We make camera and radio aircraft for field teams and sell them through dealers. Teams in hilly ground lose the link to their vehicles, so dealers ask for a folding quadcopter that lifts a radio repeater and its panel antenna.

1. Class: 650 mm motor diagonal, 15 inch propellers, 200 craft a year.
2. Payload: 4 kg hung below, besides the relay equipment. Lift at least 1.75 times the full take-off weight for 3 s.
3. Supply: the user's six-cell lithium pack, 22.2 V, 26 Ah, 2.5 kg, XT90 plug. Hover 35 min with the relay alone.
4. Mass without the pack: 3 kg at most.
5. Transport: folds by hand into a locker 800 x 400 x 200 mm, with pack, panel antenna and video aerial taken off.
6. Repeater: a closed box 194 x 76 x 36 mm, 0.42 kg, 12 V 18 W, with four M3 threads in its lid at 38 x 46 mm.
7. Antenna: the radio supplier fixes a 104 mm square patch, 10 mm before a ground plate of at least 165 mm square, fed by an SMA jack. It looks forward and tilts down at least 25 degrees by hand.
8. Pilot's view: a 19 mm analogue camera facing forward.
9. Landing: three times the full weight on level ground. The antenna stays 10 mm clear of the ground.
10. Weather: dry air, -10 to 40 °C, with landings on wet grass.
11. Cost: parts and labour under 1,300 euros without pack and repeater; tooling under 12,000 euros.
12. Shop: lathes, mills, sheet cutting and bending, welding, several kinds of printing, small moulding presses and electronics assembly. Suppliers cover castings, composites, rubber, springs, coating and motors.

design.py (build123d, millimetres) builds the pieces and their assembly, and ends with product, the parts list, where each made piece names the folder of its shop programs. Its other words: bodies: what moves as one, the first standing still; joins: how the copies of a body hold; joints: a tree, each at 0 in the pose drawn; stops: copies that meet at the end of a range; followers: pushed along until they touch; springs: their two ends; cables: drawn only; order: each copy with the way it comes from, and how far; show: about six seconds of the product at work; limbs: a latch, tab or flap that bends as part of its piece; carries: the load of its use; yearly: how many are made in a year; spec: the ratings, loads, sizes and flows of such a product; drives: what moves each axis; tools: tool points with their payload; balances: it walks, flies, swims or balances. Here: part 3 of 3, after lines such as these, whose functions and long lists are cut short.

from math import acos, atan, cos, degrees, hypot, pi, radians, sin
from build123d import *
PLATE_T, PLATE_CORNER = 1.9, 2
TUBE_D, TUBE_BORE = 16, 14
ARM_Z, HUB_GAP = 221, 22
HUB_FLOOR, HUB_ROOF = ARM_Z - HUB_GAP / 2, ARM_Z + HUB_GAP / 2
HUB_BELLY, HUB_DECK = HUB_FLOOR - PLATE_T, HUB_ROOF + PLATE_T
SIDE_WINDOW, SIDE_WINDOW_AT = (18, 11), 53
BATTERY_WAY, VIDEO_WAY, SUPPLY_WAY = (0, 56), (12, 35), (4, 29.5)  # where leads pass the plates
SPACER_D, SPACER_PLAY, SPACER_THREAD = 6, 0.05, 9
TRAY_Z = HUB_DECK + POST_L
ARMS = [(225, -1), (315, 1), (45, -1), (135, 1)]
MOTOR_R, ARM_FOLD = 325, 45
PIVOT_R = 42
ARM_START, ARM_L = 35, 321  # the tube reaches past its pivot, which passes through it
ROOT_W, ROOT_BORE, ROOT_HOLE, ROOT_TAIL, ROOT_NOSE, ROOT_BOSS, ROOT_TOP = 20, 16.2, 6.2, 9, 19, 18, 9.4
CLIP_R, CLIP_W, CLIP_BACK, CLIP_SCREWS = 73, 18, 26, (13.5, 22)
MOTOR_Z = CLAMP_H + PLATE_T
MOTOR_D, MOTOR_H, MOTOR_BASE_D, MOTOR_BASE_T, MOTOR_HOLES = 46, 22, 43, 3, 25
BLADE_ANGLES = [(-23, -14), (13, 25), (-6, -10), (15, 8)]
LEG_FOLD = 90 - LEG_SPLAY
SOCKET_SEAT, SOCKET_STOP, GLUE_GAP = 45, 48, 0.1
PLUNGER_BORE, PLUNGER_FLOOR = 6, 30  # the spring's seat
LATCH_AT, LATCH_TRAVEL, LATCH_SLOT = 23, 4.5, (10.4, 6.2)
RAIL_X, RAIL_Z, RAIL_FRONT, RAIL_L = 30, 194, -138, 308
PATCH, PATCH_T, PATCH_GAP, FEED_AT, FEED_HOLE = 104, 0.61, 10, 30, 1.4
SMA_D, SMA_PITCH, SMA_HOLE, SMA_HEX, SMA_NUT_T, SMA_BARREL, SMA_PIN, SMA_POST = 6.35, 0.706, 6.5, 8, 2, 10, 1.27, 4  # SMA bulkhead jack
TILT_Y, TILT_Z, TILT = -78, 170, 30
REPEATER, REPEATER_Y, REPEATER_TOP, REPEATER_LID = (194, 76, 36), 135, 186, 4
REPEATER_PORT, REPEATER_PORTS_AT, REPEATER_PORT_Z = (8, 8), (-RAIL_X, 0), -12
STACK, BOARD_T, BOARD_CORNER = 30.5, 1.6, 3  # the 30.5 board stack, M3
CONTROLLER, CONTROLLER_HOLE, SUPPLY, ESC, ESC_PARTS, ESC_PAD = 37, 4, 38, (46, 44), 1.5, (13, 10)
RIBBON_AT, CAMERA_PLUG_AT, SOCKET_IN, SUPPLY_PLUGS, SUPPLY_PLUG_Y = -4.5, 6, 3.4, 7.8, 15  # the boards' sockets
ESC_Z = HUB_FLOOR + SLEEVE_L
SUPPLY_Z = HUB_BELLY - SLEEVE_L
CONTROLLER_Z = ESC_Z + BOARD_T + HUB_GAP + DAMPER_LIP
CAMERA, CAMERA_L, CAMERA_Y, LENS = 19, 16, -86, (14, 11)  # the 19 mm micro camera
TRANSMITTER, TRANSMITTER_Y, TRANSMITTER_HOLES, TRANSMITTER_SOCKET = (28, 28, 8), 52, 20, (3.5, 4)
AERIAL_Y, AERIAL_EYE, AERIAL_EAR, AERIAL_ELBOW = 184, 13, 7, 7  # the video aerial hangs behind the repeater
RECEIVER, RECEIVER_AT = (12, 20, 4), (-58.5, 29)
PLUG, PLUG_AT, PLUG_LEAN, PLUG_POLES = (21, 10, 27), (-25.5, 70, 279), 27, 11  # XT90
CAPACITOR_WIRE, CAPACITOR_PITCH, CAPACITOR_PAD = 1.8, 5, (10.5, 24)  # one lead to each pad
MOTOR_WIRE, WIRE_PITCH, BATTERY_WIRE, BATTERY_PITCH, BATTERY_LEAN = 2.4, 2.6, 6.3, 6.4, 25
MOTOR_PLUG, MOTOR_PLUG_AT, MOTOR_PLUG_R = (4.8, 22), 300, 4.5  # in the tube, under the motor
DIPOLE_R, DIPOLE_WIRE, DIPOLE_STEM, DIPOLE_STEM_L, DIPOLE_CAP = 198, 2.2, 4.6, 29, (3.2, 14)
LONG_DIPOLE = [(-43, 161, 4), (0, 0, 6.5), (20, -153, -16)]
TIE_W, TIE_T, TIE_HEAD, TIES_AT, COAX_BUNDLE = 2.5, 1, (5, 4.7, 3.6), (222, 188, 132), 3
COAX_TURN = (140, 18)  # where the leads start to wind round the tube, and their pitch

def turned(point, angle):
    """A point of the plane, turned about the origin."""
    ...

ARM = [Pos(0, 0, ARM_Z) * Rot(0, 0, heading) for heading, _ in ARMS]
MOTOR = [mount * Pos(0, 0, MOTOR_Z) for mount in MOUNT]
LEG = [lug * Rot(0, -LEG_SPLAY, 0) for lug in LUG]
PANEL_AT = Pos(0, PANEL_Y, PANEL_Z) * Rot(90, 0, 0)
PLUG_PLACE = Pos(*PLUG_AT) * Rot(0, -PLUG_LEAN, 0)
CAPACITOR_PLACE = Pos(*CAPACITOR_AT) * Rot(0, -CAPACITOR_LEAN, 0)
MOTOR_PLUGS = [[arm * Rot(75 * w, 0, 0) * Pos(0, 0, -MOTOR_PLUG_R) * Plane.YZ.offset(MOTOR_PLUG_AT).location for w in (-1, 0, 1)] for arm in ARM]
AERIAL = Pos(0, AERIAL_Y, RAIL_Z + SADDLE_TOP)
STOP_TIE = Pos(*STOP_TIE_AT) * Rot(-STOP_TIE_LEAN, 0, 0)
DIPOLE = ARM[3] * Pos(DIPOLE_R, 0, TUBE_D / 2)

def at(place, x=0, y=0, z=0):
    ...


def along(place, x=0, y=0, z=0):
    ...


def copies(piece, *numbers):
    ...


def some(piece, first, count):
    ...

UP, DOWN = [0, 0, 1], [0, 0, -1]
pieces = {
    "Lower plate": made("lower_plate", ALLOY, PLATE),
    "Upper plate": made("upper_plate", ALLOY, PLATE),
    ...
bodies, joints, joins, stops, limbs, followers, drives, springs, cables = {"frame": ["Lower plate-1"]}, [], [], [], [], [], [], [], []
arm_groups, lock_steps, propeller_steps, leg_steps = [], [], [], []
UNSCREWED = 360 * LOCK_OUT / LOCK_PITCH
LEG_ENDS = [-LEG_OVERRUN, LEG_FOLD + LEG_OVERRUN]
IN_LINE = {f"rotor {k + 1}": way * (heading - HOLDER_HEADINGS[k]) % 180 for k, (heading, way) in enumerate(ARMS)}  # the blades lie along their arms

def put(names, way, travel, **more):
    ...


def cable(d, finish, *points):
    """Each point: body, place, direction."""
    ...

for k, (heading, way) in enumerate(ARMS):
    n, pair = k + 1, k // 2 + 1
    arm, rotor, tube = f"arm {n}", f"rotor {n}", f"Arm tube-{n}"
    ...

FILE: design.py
for k, side in enumerate(("left", "right")):
    n, leg, latch = k + 1, f"{side} leg", f"{side} latch"
    socket, tube, skid, feet = f"Leg socket-{n}", f"Leg tube-{n}", f"Skid tube-{n}", some("Foot", 2 * k + 1, 2)
    up, down, inward, across = along(LEG[k], z=1), along(LEG[k], z=-1), along(LEG[k], -1), along(LEG[k], y=1)
    back = [-v for v in across]
    bodies[leg] = [socket, tube, skid, *feet, f"Tee-{n}", f"Leg collar-{n}", f"Latch spring-{n}", f"Pinch screw-{n}", f"Pinch nut-{n}", f"Leg pin-{n}", f"Pin clip-{n}"]
    bodies[latch] = [f"Latch plunger-{n}", f"Latch trigger-{n}", f"Trigger screw-{n}"]
    joins += [[socket, tube, "glue"], [f"Leg collar-{n}", tube, "glue"], [f"Tee-{n}", tube, "clamp"], [f"Tee-{n}", skid, "glue"], *[[foot, skid, "press"] for foot in feet]]
    joints += [{"name": leg, "type": "hinge", "on": "frame", "moves": leg, "at": at(LEG[k]), "axis": back, "range": LEG_ENDS, "after": {latch: LATCH_TRAVEL},
                "holds_by": [f"Latch plunger-{n}", f"Leg lug-{n}"], "lifted": True},
               {"name": latch, "type": "slide", "on": leg, "moves": latch, "at": at(LEG[k], z=-LATCH_AT), "axis": down, "range": [0, LATCH_TRAVEL]}]
    stops += [{"joint": leg, "at": end, "between": [socket, f"Leg lug-{n}"]} for end in LEG_ENDS]
    stops += [{"joint": latch, "at": end, "between": [f"Latch trigger-{n}", socket]} for end in (0, LATCH_TRAVEL)]
    springs.append({"copy": f"Latch spring-{n}", "from": [leg, at(LEG[k], z=-SOCKET_SEAT)], "to": [latch, at(LEG[k], z=-PLUNGER_FLOOR)]})
    leg_steps += [
        {"group": leg, "steps": [{"put": [socket]}, put([f"Latch spring-{n}"], up, 60), put([f"Latch plunger-{n}"], up, 45), put([f"Latch trigger-{n}"], inward, 20),
                                 put([f"Trigger screw-{n}"], inward, 30), put([tube], down, 30), put([f"Leg collar-{n}"], down, 105), put([f"Tee-{n}"], down, 30),
                                 put([f"Pinch screw-{n}"], along(LEG[k], 1), 25), put([f"Pinch nut-{n}"], inward, 15), put([skid], across, 150), put(feet[:1], back, 25), put(feet[1:], across, 25)]},
        put([f"@{leg}"], down, 30), put([f"Leg pin-{n}"], across, 22), put([f"Pin clip-{n}"], inward, 10)]
    joins.append([f"Pin clip-{n}", f"Leg pin-{n}", "snap"])

aerials = ["Long dipole-1", "Short dipole-1", "Dipole tie-1", "Dipole tie-2", "Coax tie-1"]
bodies["arm 4"] += aerials
bodies["panel"] = ["Panel yoke-1", "Panel back-1", "Panel cover-1", "Panel patch-1", "Patch core-1", "Patch spacer-1", "Antenna jack-1", "Jack nut-1", *some("Patch screw", 1, 2), *some("Flange screw", 1, 4),
                   *some("Yoke screw", 1, 2), *some("Panel nut", 1, 6), *some("Friction washer", 1, 2), *some("Tilt bolt", 1, 2), *some("Tilt washer", 1, 2), *some("Tilt knob", 1, 2)]
joints.append({"name": "tilt", "type": "hinge", "on": "frame", "moves": "panel", "at": [0, TILT_Y, TILT_Z], "axis": [1, 0, 0], "range": [0, TILT], "holds_by": ["Friction washer-1", "Panel bracket-1"]})
stops += [{"joint": "tilt", "at": end, "between": ["Panel yoke-1", "Panel bracket-1"]} for end in (0, TILT)]
for n, rail in enumerate(copies("Rail", 1, 2, 2, 1), 1):
    joins += [[f"Rail grommet-{n}", rail, "press"], [f"Rail grommet-{n}", f"Hanger-{n}", "snap"], [f"Repeater saddle-{n}", rail, "clamp"], [f"Damper-{n}", "Flight controller-1", "snap"],
              [f"Rail plug-{n}", f"Rail-{2 - n % 2}", "press"]]
joins += [["Panel bracket-1", "Rail-1", "clamp"], ["Panel bracket-2", "Rail-2", "clamp"], ["Rail collar-1", "Rail-1", "glue"], ["Rail collar-2", "Rail-2", "glue"],
          ["Battery grommet-1", "Upper plate-1", "snap"], ["Lead grommet-1", "Lower plate-1", "snap"], ["Lead grommet-2", "Upper plate-1", "snap"],
          ["Receiver-1", "Upper plate-1", "glue"],  # double-sided tape
          ["Heat pad-1", "Lower plate-1", "glue"], ["Capacitor bedding-1", "Capacitor-1", "glue"], ["Capacitor bedding-1", "Upper plate-1", "glue"],
          ["Antenna jack-1", "Panel patch-1", "solder"], ["Patch core-1", "Panel back-1", "glue"], ["Patch core-1", "Panel patch-1", "glue"],
          *[[washer, "Panel yoke-1", "glue"] for washer in some("Friction washer", 1, 2)],
          ["Dipole tie-1", "Long dipole-1", "tie"], ["Dipole tie-2", "Short dipole-1", "tie"], *[[tie, "Arm tube-4", "tie"] for tie in aerials[2:]]]

# Supply: a 6S pack, 22.2 V (25.2 V full), strapped on the battery plate by the user; its XT90 plug is the only isolator.
#   the pack and its protection are the user's; the motors' rail has no fuse, since one that blew would drop the craft
#   pack rail, 29 A in hover, 65 A with the full payload: plug, two 8 AWG leads, speed controller; the 1000 uF capacitor has an 18 AWG lead to each pad
#     the flight controller allows 180 A for 3 s (twice the loaded weight in thrust; the plug's contacts warm by 15 K), and then holds the pack to the plug's 90 A
#     plug and capacitor are soldered on the bench; both pass the deck's hole when its slit grommet is out
#   motors 1 to 4: one 60 A channel each, three 16 AWG leads through the arm, with plugs under the motor; no brake or encoder
#     each channel reports its speed and current, and is held to 9,300 rpm (44 N, 57 A) and to 60 A, whatever the pack's voltage
#     the transistors' 15 W pass through the heat pad into the lower plate
#   12 V 2 A: supply board (fuse, filter, converter), fed from the speed controller's pads by a plug that fits no output; repeater and video transmitter
#   5 V 1 A and 3.3 V: flight controller, fed by the speed controller's ribbon, which also carries four throttle lines and the current signal; the orange lead is the telemetry
#   camera and receiver: 5 V and signal from the flight controller; inertial sensor, barometer and a spare socket for GNSS and compass are on that board
#     its sockets differ in their number of pins (camera 3, receiver 4, video 5, GNSS 6, speed controller 8); a TVS array guards the USB port
#   the motors stop by the disarm command; if the receiver loses its link, the craft levels, sinks at 1.5 m/s by the barometer, and disarms on the ground
ESC_TOP, CONTROLLER_TOP, SUPPLY_PLUG_Z = ESC_Z + BOARD_T, CONTROLLER_Z + BOARD_T, SUPPLY_Z - BOARD_T - 4
for k, (heading, way) in enumerate(ARMS):
    arm, inward, mouth, beside = f"arm {k + 1}", along(ARM[k], -1), ARM_START + ARM_L, way * (SPACER_D / 2 + 1.5)
    sx, sy = (1 if v > 0 else -1 for v in at(ARM[k], 1)[:2])
    loop = (MOTOR_Z + MOTOR_BASE_T / 2 + 3) / 2
    for w, plug in zip((-1, 0, 1), MOTOR_PLUGS[k]):
        lane = w * WIRE_PITCH
        cable(MOTOR_WIRE, "black rubber",
              (arm, at(MOTOR[k], MOTOR_BASE_D / 2, lane, MOTOR_BASE_T / 2), along(ARM[k], 1)), (arm, at(MOTOR[k], mouth - MOTOR_R, lane, MOTOR_BASE_T / 2), along(ARM[k], 1)),
              (arm, at(ARM[k], mouth + loop, lane, loop - 3), DOWN), (arm, at(ARM[k], mouth, lane, -3), inward), (arm, at(plug, z=MOTOR_PLUG[1]), inward))
        cable(MOTOR_WIRE, "black rubber",
              (arm, at(plug), inward), (arm, at(ARM[k], CLIP_R, beside, way * lane), inward), (arm, at(ARM[k], PIVOT_R - ROOT_TAIL + 1, beside, way * lane), inward),
              ("frame", [sx * (ESC[0] / 2 - 3), sy * (6 - 3.5 * way * w), ESC_TOP + MOTOR_WIRE / 2], [-0.4 * sx, -sy, -0.6]))

for side, finish in ((1, "red plastic"), (-1, "black rubber")):
    x, lane, lean = side * BATTERY_PITCH / 2, SUPPLY_WAY[0] - 0.5 + 1.2 * side, [0, *turned((0, 1), -BATTERY_LEAN)]
    cable(BATTERY_WIRE, finish, ("frame", [x + side / 2, ESC[1] / 2 + 2, ESC_TOP + BATTERY_WIRE / 2], [0, 1, 0]), ("frame", [x, 36.5, ESC_TOP + BATTERY_WIRE / 2], [0, 1, 0]),
          ("frame", at(STOP_TIE, x), along(STOP_TIE, z=1)), ("frame", [x, BATTERY_WAY[1], HUB_ROOF + PLATE_T / 2], lean), ("frame", [x - 0.5, BATTERY_WAY[1] + 2.2, HUB_DECK + 4], [-0.2, 0.4, 0.9]),
          ("frame", [4 * side - 15, 69, TRAY_Z], [-0.45, 0.15, 0.9]), ("frame", at(PLUG_PLACE, side * PLUG_POLES / 2), along(PLUG_PLACE, z=1)))
    cable(CAPACITOR_WIRE, finish, ("frame", [side * CAPACITOR_PAD[0], CAPACITOR_PAD[1], ESC_TOP + CAPACITOR_WIRE / 2], [0, 1, 0]), ("frame", [side * 6, 50, ESC_TOP + 2], [-side * 0.4, 1, 0.4]),
          ("frame", [side, BATTERY_WAY[1] + 4.2, HUB_ROOF + PLATE_T / 2], lean), ("frame", [side - 6, BATTERY_WAY[1] + 12 + side, HUB_DECK + 6], [-0.8, 0.6, 0]),
          ("frame", at(CAPACITOR_PLACE, 0, side * CAPACITOR_PITCH / 2), along(CAPACITOR_PLACE, z=1)))
    cable(1.6, finish, ("frame", [1.7 + 2.7 * side, ESC[1] / 2 + 4, ESC_Z], [0.45 * (1 - side), 0.6, -0.4]), ("frame", [lane, SUPPLY_WAY[1] - 1, HUB_BELLY], DOWN), ("frame", [lane, SUPPLY_WAY[1] - 1, SUPPLY_PLUG_Z], DOWN),
          ("frame", [(lane + side) / 2, (SUPPLY_PLUG_Y + SUPPLY_WAY[1]) / 2, SUPPLY_PLUG_Z - 7], [-0.2, -1, 0]), ("frame", [1.25 * side, SUPPLY_PLUG_Y, SUPPLY_PLUG_Z], UP))
cable(1.2, "orange plastic", ("frame", [ESC[0] / 2, 0, ESC_TOP], [1, 0, 0.2]), ("frame", [66, 3, ARM_Z + 4], [1, 0, 0.3]), ("frame", [76, 2, HUB_DECK + 1], UP),
      ("frame", [69, -3, HUB_DECK + 12], [-1, -0.5, 0]), ("frame", [63, -3, HUB_DECK + 6], [-0.6, 0.3, -1]), ("frame", [SIDE_WINDOW_AT + 3, -2, HUB_ROOF], [-0.8, 0, -0.6]),
      ("frame", [24, -2, HUB_ROOF - 4], [-1, 0, 0]), ("frame", [2, -26, HUB_ROOF - 5], [-0.2, -1, 0]), ("frame", [0, -45, HUB_ROOF + 1], UP),
      ("frame", [RIBBON_AT + 1.5, -32, CONTROLLER_TOP + 1.5], [0, 1, 0]), ("frame", [RIBBON_AT + 1.5, -CONTROLLER / 2, CONTROLLER_TOP + 1.5], [0, 1, 0]))
cable(1.2, "white plastic", ("frame", [0, 2 - ESC[1] / 2, ESC_TOP + 1.5], [0, -1, 0]), ("frame", [0, -32, ARM_Z], [0, -0.8, 0.6]), ("frame", [-2, -44, HUB_ROOF + 1], UP),
      ("frame", [RIBBON_AT, -32, CONTROLLER_TOP + 1.5], [0, 1, 0]), ("frame", [RIBBON_AT, -CONTROLLER / 2, CONTROLLER_TOP + 1.5], [0, 1, 0]))
cable(2, "black plastic", ("frame", [0, CAMERA_Y + CAMERA_L / 2, ARM_Z], [0, 1, 0]), ("frame", [3, -64, ARM_Z + 1], [0.2, 1, 0.3]), ("frame", [CAMERA_PLUG_AT, -50, HUB_ROOF + 1], [0.1, 0.6, 0.8]),
      ("frame", [CAMERA_PLUG_AT, -32, CONTROLLER_TOP + 1.5], [0, 1, 0]), ("frame", [CAMERA_PLUG_AT, -CONTROLLER / 2, CONTROLLER_TOP + 1.5], [0, 1, 0]))
for w, finish in enumerate(("white plastic", "red plastic", "orange plastic", "black plastic")):
    cable(1.2, finish, ("frame", [-CONTROLLER / 2, w - 1.5, CONTROLLER_TOP + 1.5], [-1, 0, 0]), ("frame", [-36 - 1.5 * w, 26, HUB_DECK + 11], [0, 1, 0.1]),
          ("frame", [-46, 46 - 2 * w, HUB_DECK + 14 + w], [-1, 0, 0]), ("frame", [-57, 34 - w, HUB_DECK + 10 + 1.5 * w], [-1, 0, 0]), ("frame", [-69, 38 - 2 * w, HUB_DECK + 11 + w], [-1, 0, 0]),
          ("frame", [-80 + 2 * w, 12, HUB_DECK + 6], [0, -1, 0]), ("frame", [-69, -6 + 2 * w, HUB_DECK + 3], [1, 0, 0]),
          ("frame", [RECEIVER_AT[0] + 1.5 * (1.5 - w), RECEIVER_AT[1] - RECEIVER[1] / 2, HUB_DECK + 2], [0, 1, 0]))
for side, end in ((1, at(DIPOLE, -DIPOLE_STEM_L, 0, DIPOLE_STEM / 2)), (-1, at(DIPOLE, -2, 0, LONG_DIPOLE[1][2]))):
    outward = along(ARM[3], 1)
    cable(1.2, "black plastic", ("frame", [RECEIVER_AT[0] + 4 - 0.7 * side, RECEIVER_AT[1] + RECEIVER[1] / 2, HUB_DECK + 2], [0.2, 1, 0]),
          ("frame", at(ARM[3], CLIP_R + 5, 0.7 * side, HUB_DECK - ARM_Z + 2), outward),
          ("arm 4", at(ARM[3], 104, 4 + side, TUBE_D / 2 + 5), along(ARM[3], 1, -0.2, -0.2)), ("arm 4", at(ARM[3], TIES_AT[2], 0.65 * side, TUBE_D / 2 + 1.2), outward),
          *[("arm 4", at(ARM[3] * Rot(a, 0, 0), COAX_TURN[0] + side + COAX_TURN[1] * a / 360, 0, TUBE_D / 2 + 0.8), along(ARM[3] * Rot(a, 0, 0), 0.33, -1)) for a in range(45, 360, 45)],
          *([("arm 4", at(DIPOLE, -DIPOLE_STEM_L + 4, 0, 7), outward)] if side < 0 else []), ("arm 4", end, outward))
REPEATER_FRONT, PORT_Z = REPEATER_Y - REPEATER[1] / 2 - REPEATER_PORT[1], REPEATER_TOP + REPEATER_PORT_Z
cable(3, "black plastic", ("frame", [SUPPLY_PLUGS, SUPPLY_PLUG_Y, SUPPLY_PLUG_Z], DOWN), ("frame", [SUPPLY_PLUGS, SUPPLY_PLUG_Y + 16, SUPPLY_PLUG_Z - 16], [0, 1, -0.2]),
      ("frame", [REPEATER_PORTS_AT[1], REPEATER_FRONT, PORT_Z], [0, 1, 0]))
cable(2, "black plastic", ("frame", [-SUPPLY_PLUGS, SUPPLY_PLUG_Y, SUPPLY_PLUG_Z], DOWN), ("frame", [-SUPPLY_PLUGS, SUPPLY_PLUG_Y + 7, SUPPLY_PLUG_Z - 7], [0, 1, 0]),
      ("frame", [-SUPPLY_PLUGS, TRANSMITTER_Y - TRANSMITTER[1] / 2, HUB_BELLY - 5], [0, 0.6, 0.8]))
cable(2, "black plastic", ("frame", [0, CONTROLLER / 2, CONTROLLER_TOP + 1.5], [0, 1, 0]), ("frame", [7, 30, CONTROLLER_TOP + 1.5], [0.65, 0.75, -0.15]), ("frame", [*VIDEO_WAY, HUB_ROOF + 1], DOWN),
      ("frame", [SUPPLY_WAY[0] + 2, SUPPLY_WAY[1] + 1.2, HUB_BELLY], DOWN), ("frame", [SUPPLY_WAY[0] + 2, TRANSMITTER_Y - TRANSMITTER[1] / 2, HUB_BELLY - 6], [0, 1, 0]))
cable(1.8, "black plastic", ("frame", [0, TRANSMITTER_Y + TRANSMITTER[1] / 2 + TRANSMITTER_SOCKET[1], HUB_BELLY - TRANSMITTER[2] / 2], [0, 1, 0]),
      ("frame", [6, REPEATER_Y, REPEATER_TOP + 8], [0, 1, 0]), ("frame", at(AERIAL, 0, -AERIAL_ELBOW / 2, PLATE_T + SMA_NUT_T + AERIAL_ELBOW / 2), [0, 1, 0]))
cable(3, "black plastic", ("panel", at(PANEL_AT, 0, FEED_AT, -SMA_BARREL), [0, 1, 0]), ("frame", [-RAIL_X, -35, 140], [-0.2, 0.8, 0.5]), ("frame", [-RAIL_X, 30, PORT_Z + 4], [0, 1, 0.1]),
      ("frame", [REPEATER_PORTS_AT[0], REPEATER_FRONT, PORT_Z], [0, 1, 0]))

FRONT, REAR, LEFT, RIGHT = [0, -1, 0], [0, 1, 0], [-1, 0, 0], [1, 0, 0]
order = [
    {"put": ["Lower plate-1"]}, put(["Lead grommet-1"], UP, 10), put(some("Leg lug", 1, 2), DOWN, 20), put(some("Lug screw", 1, 4), UP, 12),
    put(some("Lug doubler", 1, 2), UP, 10), put(some("Doubler screw", 1, 4), UP, 15),
    put(["Video transmitter-1"], DOWN, 15), put(some("Transmitter screw", 1, 4), UP, 12),
    put(some("Hub spacer", 1, 12), UP, 15), put(some("Spacer screw", 1, 12), DOWN, 15),
    put(some("Stack sleeve", 1, 4), DOWN, 10), put(["Supply board-1"], DOWN, 15), put(some("Stack screw", 1, 4), DOWN, 25),
    put(some("Stack sleeve", 5, 4) + ["Heat pad-1"], UP, 20), put(["Speed controller-1"], UP, 25), put(some("Hub spacer", 13, 4), UP, 20),
    *[step for n in range(1, 5) for step in ({"group": f"hanger {n}", "steps": [{"put": [f"Hanger-{n}"]}, put([f"Rail grommet-{n}"], FRONT, 15)]}, put([f"@hanger {n}"], DOWN, 15))],
    put(some("Hanger screw", 1, 8), UP, 15),
    *arm_groups, put(some("Pivot washer", 1, 4), UP, 10),
    {"group": "camera", "steps": [{"put": ["Camera mount-1"]}, put(["Camera-1"], FRONT, 25), put(["Camera screw-1"], LEFT, 12), put(["Camera screw-2"], RIGHT, 12)]}, put(["@camera"], UP, 30),
    {"put": ["Stop tie-1"], "in_place": "tied"},
    {"group": "deck", "steps": [{"put": ["Upper plate-1"]}, put(["Battery grommet-1", "Lead grommet-2"], UP, 10), put(some("Post", 1, 4), UP, 15), put(some("Post screw", 1, 4), DOWN, 15)]}, put(["@deck"], UP, 40),
    put(some("Spacer screw", 13, 12), UP, 15), *lock_steps, put(some("Clip screw", 1, 8), UP, 35),
    {"group": "controller", "steps": [{"put": ["Flight controller-1"]}, put(some("Damper", 1, 4), UP, 10)]}, put(["@controller"], UP, 30), put(some("Damper screw", 1, 4), UP, 15),
    put(["Receiver-1", "Battery plug-1", "Capacitor-1"], UP, 15), {"put": ["Capacitor bedding-1"], "in_place": "poured"},
    put(["Battery plate-1"], UP, 10), put(some("Post screw", 5, 4), UP, 12),
    *leg_steps,
    put(some("Panel bracket", 1, 2), DOWN, 30),
    *[step for n in (1, 2) for step in ({"group": f"rail {n}", "steps": [{"put": [f"Rail-{n}"]}, put([f"Rail collar-{n}"], FRONT, 60)]}, put([f"@rail {n}"], FRONT, 280))],
    put(["Pinch screw-3"], LEFT, 15), put(["Pinch nut-3"], RIGHT, 8), put(["Pinch screw-4"], RIGHT, 15), put(["Pinch nut-4"], LEFT, 8),
    {"group": "repeater", "steps": [{"put": ["Repeater-1"]}, put(some("Repeater saddle", 1, 4), UP, 10), put(["Aerial bracket-1"], UP, 10),
                                    put(some("Saddle screw", 1, 2) + some("Bracket screw", 1, 2), UP, 25), put(["Aerial jack-1"], UP, 15), put(["Jack nut-2"], DOWN, 12)]},
    put(["@repeater"], REAR, 90), put(["Video aerial-1"], DOWN, 10), put(some("Rail plug", 1, 2), FRONT, 15), put(some("Rail plug", 3, 2), REAR, 15),
    {"group": "panel", "steps": [{"put": ["Panel back-1"]}, put(["Antenna jack-1"], REAR, 20), put(["Jack nut-1"], FRONT, 15), put(["Patch spacer-1"], FRONT, 10), put(["Patch screw-1"], REAR, 10),
                                 put(["Patch core-1"], FRONT, 15), put(["Panel patch-1"], FRONT, 10), put(["Patch screw-2"], FRONT, 10), put(["Panel yoke-1"], REAR, 10), put(some("Yoke screw", 1, 2), REAR, 15),
                                 put(some("Panel nut", 5, 2), FRONT, 10), put(["Panel cover-1"], FRONT, 25), put(some("Flange screw", 1, 4), REAR, 20), put(some("Panel nut", 1, 4), FRONT, 20),
                                 put(["Friction washer-1"], LEFT, 10), put(["Friction washer-2"], RIGHT, 10)]},
    put(["@panel"], FRONT, 40), *[{"put": [f"Tilt bolt-{n}"], "path": [[side * 24, 0, 0], [0, 25, 0], [0, 0, -TILT_Z]]} for n, side in ((1, 1), (2, -1))],
    put(["Tilt washer-1"], LEFT, 14), put(["Tilt knob-1"], LEFT, 13), put(["Tilt washer-2"], RIGHT, 14), put(["Tilt knob-2"], RIGHT, 13),
    put(["Short dipole-1"], UP, 20), put(["Long dipole-1"], UP, 20), {"put": aerials[2:], "in_place": "tied"},
    *propeller_steps,
]

STRAIGHT = {f"blade {k + 1}{name}": -way * BLADE_ANGLES[k][b] for k, (_, way) in enumerate(ARMS) for b, name in enumerate("ab")}
UNLOCKED = {**{f"lock {n}": UNSCREWED for n in range(1, 5)}, "left latch": LATCH_TRAVEL, "right latch": LATCH_TRAVEL}
FOLDED = {**{f"fold {n}": ARM_FOLD for n in range(1, 5)}, "left leg": LEG_FOLD, "right leg": LEG_FOLD}

product = {
    "name": "FPV relay quadcopter, 15 inch",
    "yearly": 200,
    "pieces": pieces,
    "bodies": bodies,
    "joins": joins,
    "joints": joints,
    "stops": stops,
    "limbs": limbs,
    "followers": followers,
    "springs": springs,
    "drives": drives,
    "cables": cables,
    "order": order,
    "balances": True,
    "tools": [{"on": "Lower plate-1", "at": [0, 0, RAIL_Z], "payload_kg": 4}],
    "carries": [{"on": ["Battery plate-1"], "newtons": 25}, {"on": ["Rail-1", "Rail-2"], "newtons": 39}],  # the 26 Ah pack, and the payload
    "show": [{"move": {**STRAIGHT, **IN_LINE, **UNLOCKED}, "seconds": 0.7},
             {"move": FOLDED, "seconds": 1},
             {"move": dict.fromkeys(FOLDED, 0), "seconds": 1},
             {"move": {**dict.fromkeys(UNLOCKED, 0), "tilt": 20}, "seconds": 0.6},
             {"move": dict.fromkeys(IN_LINE, 2880), "seconds": 3, "steady": True}],
    "spec": {"grams": 2500, "volts": 22.2,
             "loads": [{"on": plate, "newtons": 44, "way": UP} for plate in some("Motor plate", 1, 4)]},  # full thrust, at 9,300 rpm
}
